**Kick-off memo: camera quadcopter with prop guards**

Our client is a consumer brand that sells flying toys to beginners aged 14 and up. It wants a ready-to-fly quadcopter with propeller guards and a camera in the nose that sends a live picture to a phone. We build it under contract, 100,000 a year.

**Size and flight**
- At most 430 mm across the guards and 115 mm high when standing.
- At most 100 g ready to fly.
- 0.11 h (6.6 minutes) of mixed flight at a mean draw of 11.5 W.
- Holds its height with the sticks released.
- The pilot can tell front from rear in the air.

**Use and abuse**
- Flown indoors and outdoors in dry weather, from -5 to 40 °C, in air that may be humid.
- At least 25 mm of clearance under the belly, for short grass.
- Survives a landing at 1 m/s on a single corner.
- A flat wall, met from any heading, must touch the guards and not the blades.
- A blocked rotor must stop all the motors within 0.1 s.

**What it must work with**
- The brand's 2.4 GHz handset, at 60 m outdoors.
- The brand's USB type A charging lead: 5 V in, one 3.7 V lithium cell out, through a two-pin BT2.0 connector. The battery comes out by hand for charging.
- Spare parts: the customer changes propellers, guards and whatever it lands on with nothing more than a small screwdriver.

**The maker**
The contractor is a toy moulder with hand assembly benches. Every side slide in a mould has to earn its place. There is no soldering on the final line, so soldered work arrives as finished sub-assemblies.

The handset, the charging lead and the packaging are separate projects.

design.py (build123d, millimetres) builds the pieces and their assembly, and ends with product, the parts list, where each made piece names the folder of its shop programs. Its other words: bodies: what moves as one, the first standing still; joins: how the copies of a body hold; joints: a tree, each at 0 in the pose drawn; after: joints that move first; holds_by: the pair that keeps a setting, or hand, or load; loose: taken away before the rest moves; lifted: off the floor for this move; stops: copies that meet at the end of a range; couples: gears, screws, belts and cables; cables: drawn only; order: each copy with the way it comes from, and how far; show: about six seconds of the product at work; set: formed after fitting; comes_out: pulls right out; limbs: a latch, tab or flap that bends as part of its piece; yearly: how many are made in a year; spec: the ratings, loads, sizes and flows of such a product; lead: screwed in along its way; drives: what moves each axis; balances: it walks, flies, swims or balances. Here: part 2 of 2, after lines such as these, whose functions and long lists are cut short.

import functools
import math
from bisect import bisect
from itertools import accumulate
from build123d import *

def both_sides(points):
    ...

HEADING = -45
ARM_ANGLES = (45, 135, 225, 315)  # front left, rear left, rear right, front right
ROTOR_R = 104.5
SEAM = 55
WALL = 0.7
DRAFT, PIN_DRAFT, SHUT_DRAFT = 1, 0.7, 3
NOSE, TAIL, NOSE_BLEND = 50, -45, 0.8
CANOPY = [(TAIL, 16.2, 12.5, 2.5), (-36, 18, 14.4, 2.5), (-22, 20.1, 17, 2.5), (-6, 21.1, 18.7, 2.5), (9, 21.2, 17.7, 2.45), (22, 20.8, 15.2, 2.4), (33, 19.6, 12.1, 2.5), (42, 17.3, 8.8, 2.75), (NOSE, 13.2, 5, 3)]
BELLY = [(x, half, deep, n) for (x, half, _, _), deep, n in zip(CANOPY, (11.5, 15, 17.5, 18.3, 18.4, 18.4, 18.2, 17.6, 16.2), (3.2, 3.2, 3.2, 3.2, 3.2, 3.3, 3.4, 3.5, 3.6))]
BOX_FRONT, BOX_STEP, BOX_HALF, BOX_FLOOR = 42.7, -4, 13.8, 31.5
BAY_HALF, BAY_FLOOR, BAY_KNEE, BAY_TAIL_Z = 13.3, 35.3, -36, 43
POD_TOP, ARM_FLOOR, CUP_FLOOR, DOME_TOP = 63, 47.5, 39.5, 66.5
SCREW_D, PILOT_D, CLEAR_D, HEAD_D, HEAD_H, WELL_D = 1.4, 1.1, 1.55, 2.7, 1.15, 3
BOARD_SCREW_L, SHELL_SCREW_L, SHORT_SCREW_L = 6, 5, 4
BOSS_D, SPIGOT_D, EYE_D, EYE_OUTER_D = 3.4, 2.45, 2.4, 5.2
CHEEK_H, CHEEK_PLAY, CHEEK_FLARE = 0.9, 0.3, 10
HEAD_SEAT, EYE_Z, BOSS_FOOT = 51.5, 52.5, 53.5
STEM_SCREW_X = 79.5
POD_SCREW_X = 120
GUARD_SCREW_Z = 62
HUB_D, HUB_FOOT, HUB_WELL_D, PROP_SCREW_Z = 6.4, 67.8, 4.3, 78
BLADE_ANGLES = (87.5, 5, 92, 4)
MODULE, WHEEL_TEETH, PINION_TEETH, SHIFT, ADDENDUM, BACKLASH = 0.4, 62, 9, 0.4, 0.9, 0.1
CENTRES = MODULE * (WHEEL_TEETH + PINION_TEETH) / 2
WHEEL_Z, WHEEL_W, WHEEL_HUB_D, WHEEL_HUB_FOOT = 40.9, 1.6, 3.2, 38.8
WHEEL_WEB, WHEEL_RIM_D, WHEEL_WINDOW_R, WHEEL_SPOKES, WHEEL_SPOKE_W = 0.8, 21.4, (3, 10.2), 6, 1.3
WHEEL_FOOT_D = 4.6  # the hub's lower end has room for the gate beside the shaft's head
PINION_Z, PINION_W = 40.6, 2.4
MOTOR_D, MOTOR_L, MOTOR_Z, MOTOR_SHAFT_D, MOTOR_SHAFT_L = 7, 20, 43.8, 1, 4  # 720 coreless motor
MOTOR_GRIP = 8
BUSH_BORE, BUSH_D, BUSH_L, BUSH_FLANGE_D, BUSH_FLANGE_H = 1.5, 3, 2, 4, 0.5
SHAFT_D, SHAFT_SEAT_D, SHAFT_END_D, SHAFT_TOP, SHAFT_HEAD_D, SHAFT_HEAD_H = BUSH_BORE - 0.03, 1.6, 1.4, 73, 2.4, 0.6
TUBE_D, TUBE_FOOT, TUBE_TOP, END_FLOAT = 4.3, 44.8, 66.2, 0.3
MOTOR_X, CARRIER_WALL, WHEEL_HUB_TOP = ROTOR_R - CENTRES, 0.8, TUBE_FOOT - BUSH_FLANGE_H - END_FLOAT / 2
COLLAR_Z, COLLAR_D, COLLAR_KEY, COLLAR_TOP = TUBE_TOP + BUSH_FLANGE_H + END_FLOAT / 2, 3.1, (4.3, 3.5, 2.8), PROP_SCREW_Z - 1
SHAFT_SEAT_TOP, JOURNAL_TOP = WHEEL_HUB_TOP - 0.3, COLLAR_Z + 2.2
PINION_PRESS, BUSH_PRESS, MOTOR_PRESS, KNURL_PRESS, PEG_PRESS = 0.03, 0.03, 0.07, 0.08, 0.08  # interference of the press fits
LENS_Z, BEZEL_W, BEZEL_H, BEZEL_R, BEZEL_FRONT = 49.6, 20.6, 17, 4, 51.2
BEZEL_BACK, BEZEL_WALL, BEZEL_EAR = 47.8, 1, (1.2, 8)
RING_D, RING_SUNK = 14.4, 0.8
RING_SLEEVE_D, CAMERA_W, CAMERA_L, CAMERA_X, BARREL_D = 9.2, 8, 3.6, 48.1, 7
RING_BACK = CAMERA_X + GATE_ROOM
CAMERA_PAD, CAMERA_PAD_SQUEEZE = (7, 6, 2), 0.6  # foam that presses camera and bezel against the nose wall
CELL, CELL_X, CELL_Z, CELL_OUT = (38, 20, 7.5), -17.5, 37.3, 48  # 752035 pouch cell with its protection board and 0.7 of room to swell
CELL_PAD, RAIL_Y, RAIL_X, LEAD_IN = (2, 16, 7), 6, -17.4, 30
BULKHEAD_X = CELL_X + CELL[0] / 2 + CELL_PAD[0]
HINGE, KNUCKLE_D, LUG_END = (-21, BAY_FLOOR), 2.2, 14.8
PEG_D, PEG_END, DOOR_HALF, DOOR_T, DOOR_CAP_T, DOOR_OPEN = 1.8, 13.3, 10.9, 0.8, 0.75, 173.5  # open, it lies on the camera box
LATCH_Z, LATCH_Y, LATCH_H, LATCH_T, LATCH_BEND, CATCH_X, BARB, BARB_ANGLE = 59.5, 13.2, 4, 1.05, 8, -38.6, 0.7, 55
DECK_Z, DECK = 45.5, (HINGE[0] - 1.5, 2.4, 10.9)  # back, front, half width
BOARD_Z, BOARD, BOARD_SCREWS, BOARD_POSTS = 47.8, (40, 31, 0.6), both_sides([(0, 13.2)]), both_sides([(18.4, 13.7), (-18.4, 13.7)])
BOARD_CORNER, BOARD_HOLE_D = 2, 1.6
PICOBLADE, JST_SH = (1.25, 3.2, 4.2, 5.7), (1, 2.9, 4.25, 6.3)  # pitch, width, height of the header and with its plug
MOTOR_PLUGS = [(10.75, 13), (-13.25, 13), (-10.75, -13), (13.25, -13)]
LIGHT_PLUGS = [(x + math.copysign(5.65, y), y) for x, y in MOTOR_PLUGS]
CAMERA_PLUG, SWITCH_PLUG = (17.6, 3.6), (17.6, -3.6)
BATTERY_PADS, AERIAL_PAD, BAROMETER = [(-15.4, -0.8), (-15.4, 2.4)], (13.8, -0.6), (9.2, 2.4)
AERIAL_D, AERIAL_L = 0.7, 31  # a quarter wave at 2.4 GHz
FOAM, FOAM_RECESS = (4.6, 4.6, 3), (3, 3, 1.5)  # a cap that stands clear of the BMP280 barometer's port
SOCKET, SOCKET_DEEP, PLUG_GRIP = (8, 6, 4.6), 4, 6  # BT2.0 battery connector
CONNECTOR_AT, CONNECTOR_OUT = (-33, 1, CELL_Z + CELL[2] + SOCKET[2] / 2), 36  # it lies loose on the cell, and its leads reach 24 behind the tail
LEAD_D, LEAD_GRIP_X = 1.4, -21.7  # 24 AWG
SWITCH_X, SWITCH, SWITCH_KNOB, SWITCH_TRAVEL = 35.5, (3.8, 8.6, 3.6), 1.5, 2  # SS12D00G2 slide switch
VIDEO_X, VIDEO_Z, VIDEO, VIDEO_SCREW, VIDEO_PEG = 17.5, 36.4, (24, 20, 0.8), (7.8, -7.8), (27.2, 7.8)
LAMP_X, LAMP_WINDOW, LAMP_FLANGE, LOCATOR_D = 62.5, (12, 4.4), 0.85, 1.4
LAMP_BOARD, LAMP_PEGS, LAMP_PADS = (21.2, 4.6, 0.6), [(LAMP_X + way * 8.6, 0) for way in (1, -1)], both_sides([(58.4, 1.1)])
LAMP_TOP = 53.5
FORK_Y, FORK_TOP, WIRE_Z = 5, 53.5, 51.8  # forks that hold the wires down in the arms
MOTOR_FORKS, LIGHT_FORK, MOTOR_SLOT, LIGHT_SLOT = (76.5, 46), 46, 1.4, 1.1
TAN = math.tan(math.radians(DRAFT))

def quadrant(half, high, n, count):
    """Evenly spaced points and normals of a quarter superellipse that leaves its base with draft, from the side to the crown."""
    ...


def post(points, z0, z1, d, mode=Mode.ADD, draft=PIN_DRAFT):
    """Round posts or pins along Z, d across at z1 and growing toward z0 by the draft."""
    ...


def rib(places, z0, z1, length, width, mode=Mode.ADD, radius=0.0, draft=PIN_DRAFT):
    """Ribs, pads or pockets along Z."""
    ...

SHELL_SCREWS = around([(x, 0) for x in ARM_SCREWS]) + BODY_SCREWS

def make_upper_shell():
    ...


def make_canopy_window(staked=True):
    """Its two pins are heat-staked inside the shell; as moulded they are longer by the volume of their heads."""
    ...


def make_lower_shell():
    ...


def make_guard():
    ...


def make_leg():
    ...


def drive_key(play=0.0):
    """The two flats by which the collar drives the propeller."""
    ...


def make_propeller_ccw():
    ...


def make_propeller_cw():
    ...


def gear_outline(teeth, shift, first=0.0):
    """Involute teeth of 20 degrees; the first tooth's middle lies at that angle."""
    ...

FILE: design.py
def make_main_gear():
    with BuildPart() as gear:
        extrude(gear_outline(WHEEL_TEETH, -SHIFT, 180 / WHEEL_TEETH).translate((0, 0, WHEEL_Z)), amount=WHEEL_W, dir=(0, 0, 1))
        for face, way in ((WHEEL_Z, 1), (WHEEL_Z + WHEEL_W, -1)):
            post([(0, 0)], face, face + way * (WHEEL_W - WHEEL_WEB) / 2, WHEEL_RIM_D, Mode.SUBTRACT, 10)
        with BuildSketch(Plane.XY.offset(WHEEL_Z)):
            Circle(WHEEL_WINDOW_R[1])
            Circle(WHEEL_WINDOW_R[0], mode=Mode.SUBTRACT)
            with PolarLocations(WHEEL_RIM_D / 4, WHEEL_SPOKES):
                Rectangle(WHEEL_RIM_D / 2, WHEEL_SPOKE_W, mode=Mode.SUBTRACT)
            fillet(vertices(), 0.7)
        extrude(amount=WHEEL_W, mode=Mode.SUBTRACT)
        for end, d in ((WHEEL_HUB_FOOT, WHEEL_FOOT_D), (WHEEL_HUB_TOP, WHEEL_HUB_D)):
            post([(0, 0)], WHEEL_Z + WHEEL_W / 2, end, d, draft=DRAFT)
        post([(0, 0)], WHEEL_HUB_FOOT, WHEEL_HUB_TOP, SHAFT_SEAT_D - KNURL_PRESS, Mode.SUBTRACT, 0)
        post([(0, 0)], WHEEL_HUB_FOOT, WHEEL_HUB_FOOT + 0.3, SHAFT_SEAT_D - KNURL_PRESS, Mode.SUBTRACT, 30)
    return gear.part


def make_pinion():
    with BuildPart() as pinion:
        extrude(gear_outline(PINION_TEETH, SHIFT).translate((0, 0, PINION_Z)), amount=PINION_W, dir=(0, 0, 1))
        post([(0, 0)], PINION_Z, PINION_Z + PINION_W, MOTOR_SHAFT_D - PINION_PRESS, Mode.SUBTRACT, 0)
        post([(0, 0)], PINION_Z + PINION_W, PINION_Z + PINION_W - 0.3, MOTOR_SHAFT_D - PINION_PRESS, Mode.SUBTRACT, 30)
    return pinion.part


def shaft_profile():
    """Radius and height round the rotor shaft: head, the gear's seat, the journal, which runs on into the collar, and the thinner end for the collar's knurl."""
    head, seat, journal, end = SHAFT_HEAD_D / 2, SHAFT_SEAT_D / 2, SHAFT_D / 2, SHAFT_END_D / 2
    foot = WHEEL_HUB_FOOT - SHAFT_HEAD_H
    return [(0, foot), (head - 0.2, foot), (head, foot + 0.2), (head, WHEEL_HUB_FOOT), (seat, WHEEL_HUB_FOOT), (seat, SHAFT_SEAT_TOP),
            (journal, SHAFT_SEAT_TOP), (journal, JOURNAL_TOP - 0.15), (end, JOURNAL_TOP), (end, SHAFT_TOP - 0.3), (end - 0.17, SHAFT_TOP), (0, SHAFT_TOP)]


def make_rotor_shaft():
    with BuildPart() as shaft:
        with BuildSketch(Plane.XZ):
            Polygon(*shaft_profile(), align=None)
        revolve(axis=Axis.Z)
    return shaft.part


def make_bush():
    """Its flange lies on z = 0, its body below."""
    with BuildPart() as bush:
        post([(0, 0)], 0, BUSH_FLANGE_H, BUSH_FLANGE_D, draft=0)
        post([(0, 0)], 0, -BUSH_L, BUSH_D, draft=0)
        chamfer(edges().sort_by(Axis.Z)[0], 0.2)
        post([(0, 0)], BUSH_FLANGE_H, -BUSH_L, BUSH_BORE, Mode.SUBTRACT, 0)
    return bush.part


def make_drive_collar():
    """Pressed on the shaft's knurl against a shim, which sets the end float; the propeller's screw goes into its top."""
    with BuildPart() as collar:
        extrude(drive_key(), amount=COLLAR_KEY[2])
        post([(0, 0)], COLLAR_Z + COLLAR_KEY[2], COLLAR_TOP, COLLAR_D)
        chamfer(edges().sort_by(Axis.Z)[-1], 0.3)
        post([(0, 0)], COLLAR_Z, COLLAR_TOP, PILOT_D, Mode.SUBTRACT, 0)
        post([(0, 0)], COLLAR_Z, SHAFT_TOP + END_FLOAT, SHAFT_END_D - KNURL_PRESS, Mode.SUBTRACT, 0)
        post([(0, 0)], COLLAR_Z, JOURNAL_TOP + END_FLOAT, SHAFT_D, Mode.SUBTRACT, 0)
        post([(0, 0)], COLLAR_Z, COLLAR_Z + 0.3, SHAFT_D, Mode.SUBTRACT, LEAD_IN)
    return collar.part


def make_motor_carrier():
    """Holds the motor and both bushes at their centres; two shell screws clamp its eyes. It is glass-filled, so that damp and the motor's heat don't open its pocket."""
    motor, shaft, eyes = [(MOTOR_X, 0)], [(ROTOR_R, 0)], [(STEM_SCREW_X, 0), (POD_SCREW_X, 0)]
    with BuildPart() as carrier:
        with BuildSketch(Plane.XY.offset(EYE_Z)):
            with Locations(((STEM_SCREW_X + POD_SCREW_X) / 2, 0)):
                Rectangle(POD_SCREW_X - STEM_SCREW_X, 3)
        extrude(amount=BOSS_FOOT - EYE_Z)
        post(eyes, EYE_Z, BOSS_FOOT + CHEEK_H, EYE_OUTER_D, draft=0)
        post(motor, BOSS_FOOT, MOTOR_Z - CARRIER_WALL, MOTOR_D + 2 * CARRIER_WALL - 0.1)
        for end in (TUBE_FOOT, TUBE_TOP):
            post(shaft, BOSS_FOOT, end, TUBE_D)
        rib([((MOTOR_X + ROTOR_R) / 2, 0)], EYE_Z, TUBE_FOOT + 2.5, CENTRES, CARRIER_WALL - 0.1)
        rib([((ROTOR_R + POD_SCREW_X - 3) / 2, 0)], EYE_Z, EYE_Z - 2.5, POD_SCREW_X - 3 - ROTOR_R, CARRIER_WALL)
        # Each eye sits on a spigot of the lower shell. A boss of the upper one lies between its flared cheeks, free along the arm, where only the dome's sleeve locates
        post(eyes, EYE_Z, BOSS_FOOT, EYE_D, Mode.SUBTRACT, 0)
        rib(eyes, BOSS_FOOT + CHEEK_H, BOSS_FOOT, EYE_OUTER_D, BOSS_D + CHEEK_PLAY, Mode.SUBTRACT, draft=CHEEK_FLARE)
        # Motor pocket, with a tapered mouth and a floor that the pinion passes
        post(motor, BOSS_FOOT, MOTOR_Z + MOTOR_GRIP, MOTOR_D - MOTOR_PRESS, Mode.SUBTRACT, 6)
        post(motor, MOTOR_Z + MOTOR_GRIP, MOTOR_Z, MOTOR_D - MOTOR_PRESS, Mode.SUBTRACT, 0)
        post(motor, MOTOR_Z, MOTOR_Z - CARRIER_WALL, 5.9, Mode.SUBTRACT, 0)
        # Bush seats
        for end, way in ((TUBE_FOOT, 1), (TUBE_TOP, -1)):
            post(shaft, end, end + way * (BUSH_L + 0.3), BUSH_D - BUSH_PRESS, Mode.SUBTRACT, 0)
            post(shaft, end, BOSS_FOOT, BUSH_D - 0.35, Mode.SUBTRACT)
    return carrier.part


def make_motor_can():
    with BuildPart() as can:
        post([(0, 0)], MOTOR_Z, MOTOR_Z + MOTOR_L, MOTOR_D, draft=0)
        chamfer(edges().filter_by(GeomType.CIRCLE), 0.2)
        post([(0, 0)], MOTOR_Z, MOTOR_Z + MOTOR_L - 2, MOTOR_SHAFT_D + 0.04, Mode.SUBTRACT, 0)
    return can.part


def make_motor_shaft():
    with BuildPart() as shaft:
        post([(0, 0)], MOTOR_Z - MOTOR_SHAFT_L, MOTOR_Z + MOTOR_L - 2.05, MOTOR_SHAFT_D, draft=0)
    return shaft.part


NOSE_AXIS = Plane((0, 0, LENS_Z), x_dir=(0, 1, 0), z_dir=(1, 0, 0))


def make_nose_bezel():
    """Along Z, which is the craft's X. Its ears bear on the inside of the nose wall, and lean as that does."""
    floor = BEZEL_FRONT - RING_SUNK
    with BuildPart() as bezel:
        rib([(0, 0)], BEZEL_BACK, BEZEL_FRONT, BEZEL_W - 0.1, BEZEL_H - 0.1, radius=BEZEL_R)
        fillet(edges().group_by(Axis.Z)[-1], 0.8)
        with BuildSketch(Plane.YZ):
            half = BEZEL_EAR[1] / 2
            Polygon((-half, BEZEL_BACK), (half, BEZEL_BACK), *[(y, NOSE - WALL - (SEAM - LENS_Z - y) * TAN) for y in (half, -half)], align=None)
        extrude(amount=BEZEL_W / 2 + BEZEL_EAR[0], both=True)
        rib([(0, 0)], BEZEL_BACK, floor - BEZEL_WALL, BEZEL_W - 2 * BEZEL_WALL, BEZEL_H - 2 * BEZEL_WALL, Mode.SUBTRACT, BEZEL_R - BEZEL_WALL)
        post([(0, 0)], floor - BEZEL_WALL, CAMERA_X, RING_SLEEVE_D + 2 * BEZEL_WALL)
        post([(0, 0)], BEZEL_FRONT, floor, RING_D + 0.15, Mode.SUBTRACT, 0)
        post([(0, 0)], BEZEL_FRONT, BEZEL_BACK, RING_SLEEVE_D + 0.06, Mode.SUBTRACT, 0)
    return bezel.part


def make_lens_ring():
    """The lens mount: the camera's barrel slides into its sleeve. The head's shoulder bears on the bezel's boss, clear of the gate on the sleeve's end."""
    floor = BEZEL_FRONT - RING_SUNK
    with BuildPart() as ring:
        post([(0, 0)], floor, floor + BEZEL_WALL, RING_D, draft=0)
        post([(0, 0)], floor, RING_BACK, RING_SLEEVE_D, draft=0)
        chamfer(edges().filter_by(GeomType.CIRCLE).sort_by(Axis.Z)[0], 0.3)
        post([(0, 0)], floor + BEZEL_WALL, RING_BACK, BARREL_D + 0.06, Mode.SUBTRACT, 0)
        post([(0, 0)], floor + BEZEL_WALL, floor + BEZEL_WALL - 0.3, BARREL_D + 0.06, Mode.SUBTRACT, 45)
        post([(0, 0)], RING_BACK, RING_BACK + 0.3, BARREL_D + 0.06, Mode.SUBTRACT, LEAD_IN)
    return ring.part


def make_camera_head():
    with BuildPart() as head:
        rib([(0, 0)], CAMERA_X - CAMERA_L, CAMERA_X, CAMERA_W, CAMERA_W, draft=0)
        post([(0, 0)], CAMERA_X, BEZEL_FRONT - 0.2, BARREL_D, draft=0)
        post([(0, 0)], BEZEL_FRONT - 0.2, BEZEL_FRONT - 1, 3.4, Mode.SUBTRACT, 50)
    return head.part


def make_camera_pad():
    """At its free thickness; two ribs squeeze it."""
    with BuildPart() as pad:
        rib([(0, 0)], CAMERA_X - CAMERA_L - CAMERA_PAD[2], CAMERA_X - CAMERA_L, *CAMERA_PAD[:2], draft=0)
    return pad.part


def make_camera_lens():
    with BuildPart() as lens:
        post([(0, 0)], BEZEL_FRONT - 1, BEZEL_FRONT - 0.3, 3.2, draft=0)
        fillet(edges().sort_by(Axis.Z)[-1], 0.6)
    return lens.part


def tail_outline(inset):
    """The section of the fuselage at the tail, set in and lying 3 behind it."""
    halves = []
    for rows, side in ((CANOPY, 1), (BELLY, -1)):
        half = [p - n * inset for p, n in quadrant(*rows[0][1:], 9)]
        half[0] = Vector(rows[0][1] - inset, 0)
        halves.append(Edge.make_spline([(TAIL - 3, way * p.X, SEAM + side * p.Y) for way, ps in ((1, half), (-1, half[-2::-1])) for p in ps]))
    return Face(Wire(halves))


DOOR_LINE = [(HINGE[0], BAY_FLOOR), (BAY_KNEE, BAY_FLOOR), (TAIL - 1.3, BAY_TAIL_Z + 0.7)]


def make_battery_door():
    """The tail cap and the strip of belly under the cell, hinged at its front."""
    (x0, z0), (x1, z1), (x2, z2) = DOOR_LINE
    with BuildPart() as door:
        extrude(tail_outline(0.15), amount=4, dir=(1, 0, 0))
        rib([(TAIL - 0.8, 0)], BAY_TAIL_Z - 1, 68, DOOR_CAP_T, 40, Mode.INTERSECT)
        with BuildSketch(Plane.XZ):
            Polygon((x0, z0), (x0, z0 + DOOR_T), (x1 + 0.3, z1 + DOOR_T), (x2 + 1.3, z2), (x2 + 1.25, z2 + 1.6), (x2 + 0.3, z2 + 1.6), (x2 - 1.3, z2 + 1), (x2 - 1.3, z2 + 0.1), (x2, z2), (x1, z1), align=None)
            with Locations(HINGE):
                Circle(KNUCKLE_D / 2)
        extrude(amount=DOOR_HALF, both=True)
        with Locations((HINGE[0], 0, HINGE[1])):
            Cylinder(PEG_D / 2, 2 * PEG_END, rotation=(90, 0, 0))
        # Two rails and an upright stop. The cell pushes squarely on this, close to the hinge, and can't wedge the door open
        stop = CELL_X - CELL[0] / 2 - 0.1
        rib(both_sides([((stop + x0 - 2.4) / 2, RAIL_Y)]), z0 + DOOR_T - 0.1, CELL_Z - 0.05, x0 - 2 - stop, WALL, draft=0)
        rib([(stop - DOOR_T / 2, 0)], z0 + 1.35, CELL_Z + 3, DOOR_T, 2 * RAIL_Y + 1.5)
        # Two latches, steep on the side that holds, each on a gusset that widens downward; they stand outside the strip, so that the mould can reach under them
        foot = LATCH_Z - LATCH_H / 2
        for side in (1, -1):
            latch = [(TAIL - 0.8, -LATCH_T), (CATCH_X + 2.5, -LATCH_T), (CATCH_X + 2.5, -0.2), (CATCH_X + BARB + 0.25, BARB), (CATCH_X + BARB / math.tan(math.radians(BARB_ANGLE)) - 0.02, BARB), (CATCH_X - 0.02, 0), (TAIL - 0.8, 0)]
            with BuildSketch(Plane.XY.offset(foot)):
                Polygon(*[(x, side * (LATCH_Y + y)) for x, y in latch[::side]], align=None)
            extrude(amount=LATCH_H, taper=PIN_DRAFT)
            for z, front in ((foot, TAIL), (BAY_TAIL_Z + 4, TAIL - 0.2)):
                with BuildSketch(Plane.XY.offset(z)):
                    with Locations((front, side * (LATCH_Y - LATCH_T / 2))):
                        Rectangle(front - TAIL + 0.8, LATCH_T + 2 * (foot - z) * math.tan(math.radians(SHUT_DRAFT)), align=(Align.MAX, Align.CENTER))
            loft(ruled=True)
    return door.part


def make_battery_tray():
    """The roof of the cell's bay. It spaces the flight board, keeps the door's pegs down and grips the battery lead."""
    back, front, half = DECK
    top = DECK_Z + WALL
    with BuildPart() as tray:
        with BuildSketch(Plane.XY.offset(DECK_Z)):
            # Two ears for the board's screws, joined to the deck at their whole width
            SlotCenterPoint((BOARD_SCREWS[0][0], 0), BOARD_SCREWS[0], BOSS_D + 2 * WALL)
            with Locations(((back + front) / 2, 0)):
                Rectangle(front - back, 2 * half)
                RectangleRounded(front - back - 6, 2 * half - 4.4, 2, mode=Mode.SUBTRACT)
            with Locations((HINGE[0], 0)):
                Rectangle(3, 2 * half + 2.8)
        extrude(amount=WALL)
        post(BOARD_SCREWS, top, BOARD_Z, BOSS_D)
        post(BOARD_SCREWS, DECK_Z, DECK_Z - 1, BOSS_D + 2 * WALL - 0.2, draft=0)
        post(BOARD_SCREWS, DECK_Z - 1, DECK_Z, BOSS_D - 0.25, Mode.SUBTRACT, 0)
        post(BOARD_SCREWS, DECK_Z, BOARD_Z, CLEAR_D, Mode.SUBTRACT, 0)
        rib(both_sides([(HINGE[0], half + 0.7)]), DECK_Z, HINGE[1] + PEG_D / 2 + 0.15, 1.2, 0.9)
        # Pads under the board, which keeps the fingers on the door's pegs
        rib(both_sides([(1 - BOARD[0] / 2, half - 1.2)]), top, BOARD_Z, 1, 2, draft=0)
        # A fork that pinches the battery lead, so that no pull reaches its solder joints
        rib(both_sides([(LEAD_GRIP_X, LEAD_D + 0.55)]), top, BOARD_Z + 3.4, 1.2, 1.2)
    return tray.part


def make_light_cover():
    """A window flush with the arm's floor; the light board keeps it down by two posts."""
    floor = ARM_FLOOR + WALL
    with BuildPart() as cover:
        rib([(LAMP_X, 0)], floor, ARM_FLOOR, LAMP_WINDOW[0] - 0.15, LAMP_WINDOW[1] - 0.15, radius=2, draft=0)
        rib([(LAMP_X, 0)], floor, floor + LAMP_FLANGE, LAMP_WINDOW[0] + 2, LAMP_WINDOW[1] + 1.2, radius=1, draft=0)
        rib([(LAMP_X, 0)], floor + LAMP_FLANGE, floor + 0.15, LAMP_WINDOW[0] - 1.8, LAMP_WINDOW[1] - 1.8, Mode.SUBTRACT, 1.1, 0)
        rib([(LAMP_X + way * (LAMP_WINDOW[0] / 2 + 0.4), 0) for way in (1, -1)], floor + LAMP_FLANGE, LAMP_TOP - LAMP_BOARD[2], 0.85, 2)
    return cover.part


def make_light_board():
    """Its LED is at the origin; it is fitted with its parts down."""
    with BuildPart() as board:
        with BuildSketch():
            RectangleRounded(*LAMP_BOARD[:2], BOARD_CORNER)
            with Locations([(x - LAMP_X, y) for x, y in LAMP_PEGS]):
                Circle(LOCATOR_D / 2, mode=Mode.SUBTRACT)
        extrude(amount=LAMP_BOARD[2])
    return board.part


def make_flight_board():
    with BuildPart() as board:
        with BuildSketch():
            RectangleRounded(*BOARD[:2], BOARD_CORNER)
            with Locations(BOARD_SCREWS):
                Circle(BOARD_HOLE_D / 2, mode=Mode.SUBTRACT)
        extrude(amount=BOARD[2])
    return board.part


def make_plug(series, pins):
    """A keyed header with its plug in it. Motors, lights, camera and switch each have their own series or pin count, so that no lead fits another kind's header."""
    pitch, width, header, mated = series
    length = (pins - 1) * pitch + 3
    with BuildPart() as plug:
        rib([(0, 0)], 0, header, length, width, draft=0)
        rib([(0, 0)], 0, mated, length - 0.8, width - 0.8, draft=0)
        rib([(0, width / 2 - 0.3)], 0, mated - 0.5, 1, 0.6, draft=0)
    return plug.part


def make_aerial(rise):
    """A stiff wire that stands on the origin and is bent over toward +X."""
    with BuildPart() as aerial:
        with BuildLine(Plane.XZ):
            FilletPolyline((0, 0), (0, rise), (AERIAL_L - rise, rise), radius=2.5)
        with BuildSketch():
            Circle(AERIAL_D / 2)
        sweep()
    return aerial.part


def make_barometer_foam():
    with BuildPart() as foam:
        rib([(0, 0)], 0, FOAM[2], *FOAM[:2], draft=0)
        rib([(0, 0)], 0, FOAM_RECESS[2], *FOAM_RECESS[:2], Mode.SUBTRACT, draft=0)
    return foam.part


def make_video_board():
    aerial = make_aerial(4.8)
    with BuildPart() as board:
        rib([(VIDEO_X, 0)], VIDEO_Z, VIDEO_Z + VIDEO[2], *VIDEO[:2], radius=1, draft=0)
        top = VIDEO_Z + VIDEO[2]
        rib([(VIDEO_X + 3, -2)], top, top + 1, 8, 8, draft=0)  # video processor
        rib([(VIDEO_X - 5, 4)], top, top + 0.9, 5, 5, draft=0)  # Wi-Fi chip
        rib([(VIDEO_X + 2, 6.5)], top, top + 1.5, 5, 4, draft=0)  # memory
        rib([(VIDEO_X + 10, -1)], top, top + 1.2, 3, 11, draft=0)  # flat cable socket
        with Locations((VIDEO_X - 10, 8.5, top)):
            add(aerial)
        post([VIDEO_SCREW], VIDEO_Z, top, CLEAR_D, Mode.SUBTRACT, 0)
        post([VIDEO_PEG], VIDEO_Z, top, LOCATOR_D, Mode.SUBTRACT, 0)
    return board.part


def make_battery():
    with BuildPart() as cell:
        with Locations((CELL_X, 0, CELL_Z + CELL[2] / 2)):
            Box(*CELL)
        fillet(edges().filter_by(Axis.X), 2)
    return cell.part


def make_cell_pad():
    with BuildPart() as pad:
        with Locations((BULKHEAD_X - CELL_PAD[0] / 2, 0, CELL_Z + CELL[2] / 2)):
            Box(*CELL_PAD)
    return pad.part


def make_battery_socket():
    """Along X, with its mouth at the origin. It hangs on the flight board's lead."""
    with BuildPart() as socket:
        Box(*SOCKET, align=(Align.MAX, Align.CENTER, Align.CENTER))
        Box(SOCKET_DEEP, SOCKET[1] - 1.2, SOCKET[2] - 1.2, align=(Align.MAX, Align.CENTER, Align.CENTER), mode=Mode.SUBTRACT)
    return socket.part


def make_battery_plug():
    """Its nose lies in the socket; the fingers hold its body. It hangs on the cell's lead."""
    with BuildPart() as plug:
        Box(SOCKET_DEEP - 0.1, SOCKET[1] - 1.25, SOCKET[2] - 1.25, align=(Align.MAX, Align.CENTER, Align.CENTER))
        chamfer(edges().group_by(Axis.X)[0], 0.4)
        Box(PLUG_GRIP, *SOCKET[1:], align=(Align.MIN, Align.CENTER, Align.CENTER))
    return plug.part


def make_switch_case():
    floor = BOX_FLOOR + WALL
    with BuildPart() as case:
        rib([(SWITCH_X, 0)], floor, floor + SWITCH[2], *SWITCH[:2], draft=0)
        rib([(SWITCH_X, y) for y in (-2.5, 0, 2.5)], floor + SWITCH[2], floor + SWITCH[2] + 2.5, 0.4, 0.7, draft=0)
        rib([(SWITCH_X, 0)], floor, floor + 2, SWITCH_KNOB + 0.1, SWITCH_KNOB + SWITCH_TRAVEL, Mode.SUBTRACT, draft=0)
    return case.part


def make_switch_slider():
    """It stands at off, under the free tag; slid to starboard, it bridges the two wired ones."""
    with BuildPart() as slider:
        rib([(SWITCH_X, SWITCH_TRAVEL / 2)], BOX_FLOOR + WALL + 1.95, BOX_FLOOR + WALL - 2, SWITCH_KNOB, SWITCH_KNOB, draft=0)
    return slider.part


def make_screw(length):
    """A pan-head thread-forming screw with a cross recess; its shank points to -z."""
    with BuildPart() as screw:
        with BuildSketch(Plane.XZ):
            Polygon((0, -length), (0.15, -length), (SCREW_D / 2, 1.1 - length), (SCREW_D / 2, 0), (HEAD_D / 2, 0), (HEAD_D / 2, 0.65), (0.95, HEAD_H), (0, HEAD_H), align=None)
        revolve(axis=Axis.Z)
        for size in ((1.5, 0.35), (0.35, 1.5)):
            rib([(0, 0)], HEAD_H, 0.5, *size, Mode.SUBTRACT, draft=0)
    return screw.part


# Places in the product
CRAFT = Rot(0, 0, HEADING)
ARMS = [Rot(0, 0, HEADING + angle) for angle in ARM_ANGLES]
SHAFTS = [arm * Pos(ROTOR_R, 0, 0) for arm in ARMS]
MOTORS = [arm * Pos(MOTOR_X, 0, 0) for arm in ARMS]
BLADES = [Pos(shaft.position) * Rot(0, 0, angle) for shaft, angle in zip(SHAFTS, BLADE_ANGLES)]
LAMPS = [arm * Pos(LAMP_X, 0, LAMP_TOP) * Rot(180, 0, 0) for arm in ARMS]
CAMERA = CRAFT * NOSE_AXIS.location
STOWED = CRAFT * Pos(*CONNECTOR_AT) * Rot(0, 0, 90)

BOARD_TOP = BOARD_Z + BOARD[2]
ROTORS = ("front left", "rear left", "rear right", "front right")
SPIN = (1, -1, 1, -1)  # 1: anticlockwise from above
PROPELLERS = [f"Propeller {name}-1" for name in ROTORS]

if __name__ == "__main__":
    guard, leg, carrier, bush, shaft = make_guard(), make_leg(), make_motor_carrier(), make_bush(), make_rotor_shaft()
    gear, pinion, collar, can, spindle = make_main_gear(), make_pinion(), make_drive_collar(), make_motor_can(), make_motor_shaft()
    ccw, cw, cover, lamp = make_propeller_ccw(), make_propeller_cw(), make_light_cover(), make_light_board()
    motor_plug, light_plug = make_plug(PICOBLADE, 2), make_plug(JST_SH, 2)
    board_screw, shell_screw, short_screw = make_screw(BOARD_SCREW_L), make_screw(SHELL_SCREW_L), make_screw(SHORT_SCREW_L)
    assembly = Compound(children=[
        CRAFT * make_lower_shell(),  # Lower shell-1
        CRAFT * make_upper_shell(),  # Upper shell-1
        CRAFT * make_canopy_window(),  # Canopy window-1
        CAMERA * make_nose_bezel(),  # Nose bezel-1
        CAMERA * make_lens_ring(),  # Lens ring-1
        CAMERA * make_camera_head(),  # Camera head-1
        CAMERA * make_camera_lens(),  # Camera lens-1
        CAMERA * make_camera_pad(),  # Camera pad-1
        CRAFT * make_video_board(),  # Video board-1
        CRAFT * make_battery_door(),  # Battery door-1
        CRAFT * make_battery_tray(),  # Battery tray-1
        CRAFT * make_battery(),  # Battery-1
        CRAFT * make_cell_pad(),  # Cell pad-1
        STOWED * make_battery_socket(),  # Battery socket-1
        STOWED * make_battery_plug(),  # Battery plug-1
        CRAFT * make_switch_case(),  # Switch case-1
        CRAFT * make_switch_slider(),  # Switch slider-1
        CRAFT * Pos(0, 0, BOARD_Z) * make_flight_board(),  # Flight board-1
        *[CRAFT * Pos(x, y, BOARD_TOP) * Rot(0, 0, 180 * (y < 0)) * motor_plug for x, y in MOTOR_PLUGS],  # Motor plug
        *[CRAFT * Pos(x, y, BOARD_TOP) * Rot(0, 0, 180 * (y < 0)) * light_plug for x, y in LIGHT_PLUGS],  # Light plug
        CRAFT * Pos(*CAMERA_PLUG, BOARD_TOP) * Rot(0, 0, 90) * make_plug(PICOBLADE, 3),  # Camera plug-1
        CRAFT * Pos(*SWITCH_PLUG, BOARD_TOP) * Rot(0, 0, -90) * make_plug(JST_SH, 3),  # Switch plug-1
        CRAFT * Pos(*AERIAL_PAD, BOARD_TOP) * Rot(0, 0, 180) * make_aerial(14),  # Radio aerial-1
        CRAFT * Pos(*BAROMETER, BOARD_TOP) * make_barometer_foam(),  # Barometer foam-1
        *[arm * cover for arm in ARMS],  # Light cover
        *[LAMPS[k] * lamp for k in (0, 3)],  # Front light board
        *[LAMPS[k] * lamp for k in (1, 2)],  # Rear light board
        *[arm * carrier for arm in ARMS],  # Motor carrier
        *[place * Pos(0, 0, TUBE_TOP) * bush for place in SHAFTS],  # Bush
        *[place * Pos(0, 0, TUBE_FOOT) * Rot(180, 0, 0) * bush for place in SHAFTS],  # Bush
        *[place * can for place in MOTORS],  # Motor
        *[place * spindle for place in MOTORS],  # Motor shaft
        *[place * pinion for place in MOTORS],  # Pinion
        *[place * gear for place in SHAFTS],  # Main gear
        *[place * shaft for place in SHAFTS],  # Rotor shaft
        *[place * collar for place in BLADES],  # Drive collar
        BLADES[0] * ccw,  # Propeller front left-1
        BLADES[1] * cw,  # Propeller rear left-1
        BLADES[2] * ccw,  # Propeller rear right-1
        BLADES[3] * cw,  # Propeller front right-1
        *[arm * guard for arm in ARMS],  # Guard
        *[arm * leg for arm in ARMS],  # Leg
        *[CRAFT * Pos(x, y, HEAD_SEAT) * Rot(180, 0, 0) * shell_screw for x, y in SHELL_SCREWS],  # Shell screw
        *[CRAFT * Pos(x, y, BOARD_TOP) * board_screw for x, y in BOARD_SCREWS],  # Board screw
        CRAFT * Pos(*VIDEO_SCREW, VIDEO_Z + VIDEO[2]) * short_screw,  # Video screw-1
        *[arm * Pos(POD_SCREW_X, 0, GUARD_SCREW_Z) * short_screw for arm in ARMS],  # Guard screw
        *[place * Pos(0, 0, PROP_SCREW_Z) * short_screw for place in BLADES],  # Propeller screw
    ])


def point(place, *at):
    return [round(v, 2) for v in (place * Pos(*at)).position]


def way(place, *along):
    return [round(v, 4) for v in Vector(point(Rot(place.orientation), *Vector(along).normalized() * 100)) / 100]


def each(name, count=4):
    return [f"{name}-{k + 1}" for k in range(count)]


def made(folder, material, finish):
    return {"folder": folder, "material": material, "finish": finish}


def wire(d, colour, *stations):
    """Each station is a place, a point and a direction, and the body that it moves with if that isn't the frame."""
    return {"d": d, "finish": f"{colour} plastic", "through": [[body[0] if body else "frame", point(place, *at), way(place, *along)] for place, at, along, *body in stations]}


UP, DOWN, BACK, AHEAD, PORT, STARBOARD = (0, 0, 1), (0, 0, -1), (-1, 0, 0), (1, 0, 0), (0, 1, 0), (0, -1, 0)
MOTOR_WIRE_D, LIGHT_WIRE_D = 0.7, 0.55


def plug_pins(series, x, y):
    pitch, *_, mated = series
    return [(CRAFT, (x + pin * math.copysign(pitch, y), y, BOARD_TOP + mated), DOWN) for pin in (-0.5, 0.5)]


def arm_wires(k):
    """The motor's pair on the arm's left and the light's on its right. Both lie in forks below the seam, and each ends in a plug of its own."""
    arm, wires = ARMS[k], []
    for side, colour, pin in zip((1, -1), ("white", "black") if SPIN[k] > 0 else ("red", "blue"), plug_pins(PICOBLADE, *MOTOR_PLUGS[k])):
        y, cap, end = FORK_Y + side * MOTOR_WIRE_D / 2, 1.4 + side * 0.4, MOTOR_Z + MOTOR_L
        wires.append(wire(MOTOR_WIRE_D, colour, (arm, (MOTOR_X - 0.7, cap, end), (-0.6, 0, 1)), (arm, (MOTOR_X - 2.7, cap, end + 1.1), BACK), (arm, (MOTOR_X - 5, cap + 0.2, end - 1.3), (0, 0.2, -1)),
                          (arm, (MOTOR_X - 6.6, y - 0.5, 55), (-0.7, 0.3, -1)), *[(arm, (x, y, WIRE_Z), BACK) for x in MOTOR_FORKS], (arm, (26, y - 1.5, 59.5), BACK), pin))
    for (px, py), side, colour, pin in zip(LAMP_PADS, (1, -1), ("yellow", "green"), plug_pins(JST_SH, *LIGHT_PLUGS[k])):
        y = side * LIGHT_WIRE_D / 2 - FORK_Y
        wires.append(wire(LIGHT_WIRE_D, colour, (arm, (px, py, LAMP_TOP), UP), (arm, (px - 1, py - 2, 55.8 + side * 0.3), (-0.5, -1, 0)), (arm, (px - 6.4, y, WIRE_Z + 1.2), (-1, 0, -0.4)),
                          (arm, (LIGHT_FORK, y, WIRE_Z), BACK), (arm, (27, y + 1.5, 58), BACK), pin))
    return wires


def battery_wires():
    """The flight board's lead to the socket and the cell's to the plug. Both lie looped in the tail, and are long enough to mate outside it."""
    (x, y, z), rear, wires = CONNECTOR_AT, CELL_X - CELL[0] / 2, []
    for side, colour, pad in zip((-1, 1), ("red", "black"), BATTERY_PADS):
        apart = side * LEAD_D / 2
        wires.append(wire(LEAD_D, colour, (CRAFT, (*pad, BOARD_TOP), (-1, 0, 0.8)), (CRAFT, (LEAD_GRIP_X, apart, BOARD_TOP + 1.6), BACK), (CRAFT, (-26.7, apart, 55), UP),
                          (CRAFT, (-26.7, 5.5, 60.5 - apart), PORT), (CRAFT, (-31.5, 10.3, 60.5 - apart), BACK), (CRAFT, (-36.3, 5.5, 60.5 - apart), STARBOARD), (CRAFT, (x - side, -6.8, z + 9), STARBOARD),
                          (CRAFT, (x - side, -11.3, z + 4.4), DOWN), (CRAFT, (x - side, y - SOCKET[0], z), PORT, "socket")))
        wires.append(wire(LEAD_D, colour, (CRAFT, (rear, -7 - apart, CELL_Z + 5), BACK, "battery"), (CRAFT, (rear - 5, -7 - apart, CELL_Z + 10), UP), (CRAFT, (rear - 4 - apart, 0, z + 9), (0.35, 1, 0)),
                          (CRAFT, (x - 2 - side, 7, z + 9), (0.7, 1, 0)), (CRAFT, (x - side, 11.4, z + 4.4), DOWN), (CRAFT, (x - side, y + PLUG_GRIP, z), STARBOARD, "plug")))
    return wires


def body_wires():
    video_top, switch_top = VIDEO_Z + VIDEO[2], BOX_FLOOR + WALL + SWITCH[2] + 2.5
    wires = []
    for pin, colour in zip((-1, 0, 1), ("red", "black", "yellow")):
        y, top = CAMERA_PLUG[1] + pin * PICOBLADE[0], BOARD_TOP + PICOBLADE[-1]
        wires.append(wire(0.6, colour, (CRAFT, (CAMERA_PLUG[0], y, top), UP), (CRAFT, (CAMERA_PLUG[0] + 3.4, y, top + 3.2), AHEAD), (CRAFT, (24.8, y, 50), DOWN), (CRAFT, (24.8, y, video_top), DOWN)))
    for pin, tag in ((-1, -2.5), (1, 0)):
        y, top = SWITCH_PLUG[1] + pin * JST_SH[0], BOARD_TOP + JST_SH[-1]
        wires.append(wire(0.6, "red", (CRAFT, (SWITCH_PLUG[0], y, top), UP), (CRAFT, (SWITCH_PLUG[0] + 5, y, top + 3.6), AHEAD), (CRAFT, (SWITCH_X, tag, switch_top), DOWN)))
    wires.append(wire(0.3, "orange", (CRAFT, (CAMERA_X - CAMERA_L, 0, LENS_Z - CAMERA_W / 2 + 0.3), BACK), (CRAFT, (40.5, 0.3, 45.2), (-1, 0.2, -0.3)), (CRAFT, (34, 2, 42.5), (-1, 0, -1)), (CRAFT, (VIDEO_X + 11.5, 2, video_top + 0.6), BACK)))  # flat cable
    return wires


def put(copies, along=None, travel=0):
    return {"put": copies, **({"from": list(along), "travel": travel} if along else {})}


def drive_steps(n):
    return [
        {"group": f"motor {n}", "steps": [put([f"Motor-{n}", f"Motor shaft-{n}"]), put([f"Pinion-{n}"], DOWN, 8)]},
        {"group": f"wheel {n}", "steps": [put([f"Rotor shaft-{n}"]), put([f"Main gear-{n}"], UP, 40)]},
        {"group": f"drive {n}", "steps": [put([f"Motor carrier-{n}"]), put([f"Bush-{n}"], UP, 6), put([f"Bush-{n + 4}"], DOWN, 6), put([f"@motor {n}"], UP, 30), put([f"@wheel {n}"], DOWN, 35), put([f"Drive collar-{n}"], UP, 12)]},
        put([f"@drive {n}"], UP, 25),
    ]


RATIO = WHEEL_TEETH / PINION_TEETH
MOTOR = {"bought": "coreless DC motor 720, 7 x 20, 3.7 V 5.5 W, 0.8 ohm, 48000 rpm without load", "finish": "nickel steel", "material": "steel"}
CAMERA_UNIT = {"bought": "camera head, 8 x 8, 0.3 megapixel, on a flat cable"}
SWITCH_UNIT = {"bought": "slide switch SS12D00G2, 0.5 A"}
CONNECTOR = {"bought": "BT2.0 battery connector, 2 pins, 9 A", "finish": "white plastic", "material": "PA6"}
HEADER = {"finish": "white plastic", "material": "PA6"}  # only the header is soldered; its plug, which pulls out, is drawn with it
BLACK, YELLOW = "#1d1d20 plastic", "#f5bf3c plastic"
PLUGS = [*each("Motor plug"), *each("Light plug"), "Camera plug-1", "Switch plug-1"]
LIGHT_BOARDS = [*each("Front light board", 2), *each("Rear light board", 2)]
UNLATCHED = {"left latch": LATCH_BEND, "right latch": LATCH_BEND}
OPENED = {**UNLATCHED, "door": DOOR_OPEN}
FORWARD, AFT, LEFT = way(CRAFT, *AHEAD), way(CRAFT, *BACK), way(CRAFT, *PORT)

product = {
    "name": "Camera quadcopter",
    "yearly": 100000,
    "pieces": {
        "Lower shell": made("lower_shell", "PP", BLACK),
        "Upper shell": made("upper_shell", "PP", BLACK),
        "Canopy window": {**made("canopy_window", "PS", "#c9a83a plastic"), "set": True},
        "Nose bezel": made("nose_bezel", "ABS", BLACK),
        "Lens ring": made("lens_ring", "ABS", "#e0b32e plastic"),
        "Battery door": made("battery_door", "PP", BLACK),
        "Battery tray": made("battery_tray", "PP", BLACK),
        "Light cover": made("light_cover", "PS", "clear"),
        "Flight board": made("flight_board", "FR4", "red plastic"),  # the colour of all three boards is their solder mask
        "Front light board": made("front_light_board", "FR4", "white plastic"),
        "Rear light board": made("rear_light_board", "FR4", "white plastic"),
        "Motor carrier": made("motor_carrier", "PP-GF30", BLACK),
        "Rotor shaft": made("rotor_shaft", "stainless steel 420", "stainless steel"),
        "Main gear": made("main_gear", "acetal (POM)", "white plastic"),  # keeps its size in damp air; the teeth get a smear of silicone grease
        "Pinion": made("pinion", "acetal (POM)", "white plastic"),
        "Drive collar": made("drive_collar", "acetal (POM)", "white plastic"),
        "Propeller front left": made("propeller_ccw", "PP", YELLOW),
        "Propeller front right": made("propeller_cw", "PP", YELLOW),
        "Propeller rear left": made("propeller_cw", "PP", "#2a2b2f plastic"),
        "Propeller rear right": made("propeller_ccw", "PP", "#2a2b2f plastic"),
        "Guard": made("guard", "PP", "#2a2b2f plastic"),
        "Leg": made("leg", "PP", BLACK),
        "Bush": {"bought": "oil-filled sintered bronze flanged bearing 1.5 x 3 x 2.5, flange 4", "finish": "bronze", "material": "sintered bronze", "grams": 0.1},
        "Motor": {**MOTOR, "grams": 3.1},
        "Motor shaft": {**MOTOR, "grams": 0.1},
        "Battery": {"bought": "lithium polymer cell 752035, 3.7 V 400 mAh 25 C, with a protection circuit that trips at 12 A and has its own thermistor", "finish": "aluminium", "grams": 10.5},
        "Battery socket": {**CONNECTOR, "grams": 0.15},
        "Battery plug": {**CONNECTOR, "grams": 0.15},
        "Cell pad": {"bought": "self-adhesive foam pad 16 x 7 x 2", "finish": "dark grey foam", "material": "polyurethane foam", "grams": 0.02},
        "Camera pad": {"bought": "self-adhesive foam pad 7 x 6 x 2", "finish": "dark grey foam", "material": "polyurethane foam", "grams": 0.01},
        "Camera head": {**CAMERA_UNIT, "finish": "black plastic", "material": "PC", "grams": 0.45},
        "Camera lens": {**CAMERA_UNIT, "finish": "#35506a plastic", "material": "acrylic", "grams": 0.01},
        "Video board": {"bought": "Wi-Fi video module with aerial, regulator and three-wire lead, 2.4 GHz, 3.7 V 1 W", "finish": "#1d4a6e paint", "material": "FR4", "grams": 1.5},
        "Radio aerial": {"bought": "insulated solid copper wire, 0.7 x 31", "finish": "grey plastic", "material": "copper", "grams": 0.04},  # its stripped end goes through the pad
        "Barometer foam": {"bought": "open-cell foam sensor cap 4.6 x 4.6 x 3, with a dry pocket and adhesive on its rim only", "finish": "dark grey foam", "material": "polyurethane foam", "grams": 0.002},
        "Switch case": {**SWITCH_UNIT, "finish": "nickel steel", "grams": 0.25},
        "Switch slider": {**SWITCH_UNIT, "finish": "black plastic", "grams": 0.02},
        "Motor plug": {"bought": "PicoBlade 1.25 header with plug, 2 pins, 2 A", **HEADER, "grams": 0.06},
        "Camera plug": {"bought": "PicoBlade 1.25 header with plug, 3 pins", **HEADER, "grams": 0.08},
        "Light plug": {"bought": "JST SH 1.0 header BM02B-SRSS-TB with plug, 2 pins, 1 A", **HEADER, "grams": 0.06},
        "Switch plug": {"bought": "JST SH 1.0 header BM03B-SRSS-TB with plug, 3 pins, 1 A", **HEADER, "grams": 0.08},
        "Board screw": {"bought": f"TAPPING {SCREW_D}x{BOARD_SCREW_L}"},
        "Shell screw": {"bought": f"TAPPING {SCREW_D}x{SHELL_SCREW_L}"},
        **{name: {"bought": f"TAPPING {SCREW_D}x{SHORT_SCREW_L}"} for name in ("Video screw", "Guard screw", "Propeller screw")},
    },
    "bodies": {
        "frame": ["Lower shell-1"],
        **{f"{name} rotor": [f"Rotor shaft-{n}", f"Main gear-{n}", f"Drive collar-{n}", PROPELLERS[n - 1], f"Propeller screw-{n}"] for n, name in enumerate(ROTORS, 1)},
        **{f"{name} armature": [f"Motor shaft-{n}", f"Pinion-{n}"] for n, name in enumerate(ROTORS, 1)},
        "door": ["Battery door-1"],
        "battery": ["Battery-1", "Cell pad-1"],
        "socket": ["Battery socket-1"],
        "plug": ["Battery plug-1"],
        "slider": ["Switch slider-1"],
    },
    "joins": [
        ["Canopy window-1", "Upper shell-1", "stake"], ["Lens ring-1", "Nose bezel-1", "glue"],
        ["Switch case-1", "Lower shell-1", "snap"], ["Camera pad-1", "Camera head-1", "glue"], ["Cell pad-1", "Battery-1", "glue"],
        *[[copy, "Flight board-1", "solder"] for copy in (*PLUGS, "Radio aerial-1")], ["Barometer foam-1", "Flight board-1", "glue"],
        *[[f"{a}-{n}", f"{b}-{n}", "press"] for n in range(1, 5) for a, b in (("Motor", "Motor carrier"), ("Pinion", "Motor shaft"), ("Main gear", "Rotor shaft"), ("Drive collar", "Rotor shaft"))],
        *[[f"Bush-{k + 1}", f"Motor carrier-{k % 4 + 1}", "press"] for k in range(8)],
        *[[copy, "Lower shell-1", "press"] for copy in (*each("Motor carrier"), *LIGHT_BOARDS)],
        *[[copy, "Upper shell-1", "press"] for copy in each("Guard")],
        *[[leg, "Lower shell-1", "snap"] for leg in each("Leg")],
    ],
    "joints": [
        *[{"name": f"{name} rotor", "type": "hinge", "on": "frame", "moves": f"{name} rotor", "at": point(place, 0, 0, SEAM), "axis": [0, 0, spin]} for name, place, spin in zip(ROTORS, SHAFTS, SPIN)],
        *[{"name": f"{name} motor", "type": "hinge", "on": "frame", "moves": f"{name} armature", "at": point(place, 0, 0, SEAM), "axis": [0, 0, spin]} for name, place, spin in zip(ROTORS, MOTORS, SPIN)],
        {"name": "door", "type": "hinge", "on": "frame", "moves": "door", "at": point(CRAFT, HINGE[0], 0, HINGE[1]), "axis": way(CRAFT, 0, -1, 0), "range": [0, DOOR_OPEN],
         "after": UNLATCHED, "holds_by": ["left latch", "Upper shell-1"], "lifted": True},  # both latches hold, and a pull on the lip cams them aside
        # To charge: open the door, draw the connector out on its leads, pull it apart there, and slide the cell out
        {"name": "lead", "type": "slide", "on": "frame", "moves": "socket", "at": point(STOWED, 0, 0, 0), "axis": AFT, "range": [0, CONNECTOR_OUT], "after": OPENED, "loose": True},
        {"name": "unplug", "type": "slide", "on": "socket", "moves": "plug", "at": point(STOWED, 0, 0, 0), "axis": LEFT, "range": [0, SOCKET_DEEP + 2],
         "after": {**OPENED, "lead": CONNECTOR_OUT}, "holds_by": ["Battery plug-1", "Battery socket-1"], "comes_out": True, "lifted": True},
        {"name": "battery", "type": "slide", "on": "frame", "moves": "battery", "at": point(CRAFT, CELL_X, 0, CELL_Z), "axis": AFT, "range": [0, CELL_OUT],
         "after": {**OPENED, "lead": CONNECTOR_OUT, "unplug": SOCKET_DEEP + 2}, "comes_out": True, "lifted": True},
        {"name": "power", "type": "slide", "on": "frame", "moves": "slider", "at": point(CRAFT, SWITCH_X, 0, BOX_FLOOR + WALL), "axis": way(CRAFT, *STARBOARD), "range": [0, SWITCH_TRAVEL], "holds_by": ["Switch slider-1", "Switch case-1"]},
    ],
    "limbs": [
        {"name": name, "of": "Battery door-1", "box": [[TAIL, side * LATCH_Y - 1.5, LATCH_Z - LATCH_H], [CATCH_X + 3, side * LATCH_Y + 1.5, LATCH_Z + LATCH_H]], "at": point(CRAFT, TAIL, side * (LATCH_Y - LATCH_T / 2), LATCH_Z), "axis": [0, 0, -side], "range": [0, LATCH_BEND]}
        for name, side in (("left latch", 1), ("right latch", -1))
    ],
    "stops": [
        {"joint": "door", "at": DOOR_OPEN, "between": ["Battery door-1", "Lower shell-1"]},
        {"joint": "battery", "at": 0, "between": ["Cell pad-1", "Lower shell-1"]},
        {"joint": "unplug", "at": 0, "between": ["Battery plug-1", "Battery socket-1"]},
        *[{"joint": "power", "at": at, "between": ["Switch slider-1", "Switch case-1"]} for at in (0, SWITCH_TRAVEL)],
    ],
    "couples": [{"follows": f"{name} motor", "drive": f"{name} rotor", "ratio": -RATIO, "between": [f"Pinion-{n}", f"Main gear-{n}"]} for n, name in enumerate(ROTORS, 1)],
    # 0.72 mN m an ampere and 0.8 ohm, through the gears at 90%. A hover takes 3.5 mN m, 0.85 A and 3,000 rpm, and leaves 0.6 W in the winding.
    # With 0.1 ohm in the cell and its lead, full throttle gives 4,100 rpm at 1.55 A on a fresh cell and 3,800 rpm at 3.7 V: 1.9 and 1.6 times the weight.
    "drives": [{"joint": f"{name} rotor", "by": [f"Motor-{n}", f"Motor shaft-{n}"], "rated": 0.0039, "peak": 0.006, "speed": 24000} for n, name in enumerate(ROTORS, 1)],
    "balances": True,
    # VBAT, 3.7 V, 2.6 A in a hover, 6.6 A at full throttle and 8.4 A at most: cell, BT2.0 connector, 24 AWG pair to J5.
    # VMOT: VBAT through the 5 milliohm shunt R11, which the amplifier U6 reads at 0.25 V an ampere. It feeds pin 1 of J1 to J4.
    # Motors, 1.55 A each at full throttle: 28 AWG pair to their own plug, J1 to J4, switched by Q1 to Q4, with flywheel diodes D1 to D4.
    # They return through the ground plane. U1 staggers their pulses, reads each one's current from U6 and holds it to 2 A, also at the start.
    # A blocked rotor would draw 4.4 A: after 50 ms at the limit U1 stops all four, until the throttle has been shut.
    # VSW, 3.7 V, 0.4 A: VMOT through the resettable fuse F1 and the belly switch on the outer pins of J7. Switched off, the gates fall and all motors stop.
    # Lights, 15 mA each: J11 to J14, from VSW, flashed by Q5.
    # Video module, 0.3 A: VSW, ground and a serial line on J6; the camera head hangs on its flat cable.
    # +3V0, 30 mA: regulator U5 on VSW, for the controller U1, inertial sensor U2, barometer U3, radio U4 and amplifier U6.
    "cables": [*[cable for k in range(4) for cable in arm_wires(k)], *battery_wires(), *body_wires()],
    "order": [
        put(["Lower shell-1"]),
        put(each("Light cover"), UP, 12),
        put(LIGHT_BOARDS, UP, 8),
        *[step for n in range(1, 5) for step in drive_steps(n)],
        put(["Switch case-1", "Switch slider-1"], UP, 30),
        put(["Video board-1"], UP, 25),
        put(["Video screw-1"], UP, 25),
        {"group": "nose", "steps": [put(["Nose bezel-1"]), put(["Lens ring-1"], FORWARD, 8), put(["Camera head-1", "Camera lens-1"], AFT, 10), put(["Camera pad-1"], AFT, 5)]},
        put(["@nose"], UP, 20),
        put(["Battery door-1"], UP, 30),
        {"group": "cell", "steps": [put(["Battery-1"]), put(["Cell pad-1"], FORWARD, 5)]},
        put(["@cell"], UP, 35),  # the cell really slides in last, through the open door, and is then plugged in
        put(["Battery tray-1"], UP, 35),
        {"group": "board", "steps": [put(["Flight board-1"]), put([*PLUGS, "Barometer foam-1"], UP, 8), put(["Radio aerial-1"], UP, 8)]},
        put(["@board"], UP, 15),
        put(["Battery socket-1", "Battery plug-1"], UP, 15),  # the socket comes with the board, on a lead that is soldered on the bench
        put(each("Board screw", 2), UP, 15),
        {"group": "canopy", "steps": [put(["Upper shell-1"]), put(["Canopy window-1"], UP, 10)]},
        put(["@canopy"], UP, 30),
        put(each("Shell screw", len(SHELL_SCREWS)), DOWN, 28),
        put(each("Leg"), DOWN, 14),
        put(each("Guard"), UP, 25),
        put(each("Guard screw"), UP, 10),
        put(PROPELLERS, UP, 20),
        put(each("Propeller screw"), UP, 14),
    ],
    "show": [
        {"move": {"power": SWITCH_TRAVEL}, "seconds": 0.3},
        {"light": True, "seconds": 0.3},
        {"move": {f"{name} rotor": 720 for name in ROTORS}, "seconds": 1.5},
        {"move": {f"{name} rotor": 2880 for name in ROTORS}, "seconds": 2, "steady": True},
        {"move": {f"{name} rotor": 2880 + 2160 + 360 * spin for name, spin in zip(ROTORS, SPIN)}, "seconds": 2, "steady": True},
    ],
    "spec": {"grams": 77.5, "volts": 3.7, "watts": 11.5, "run_hours": 0.11},
}
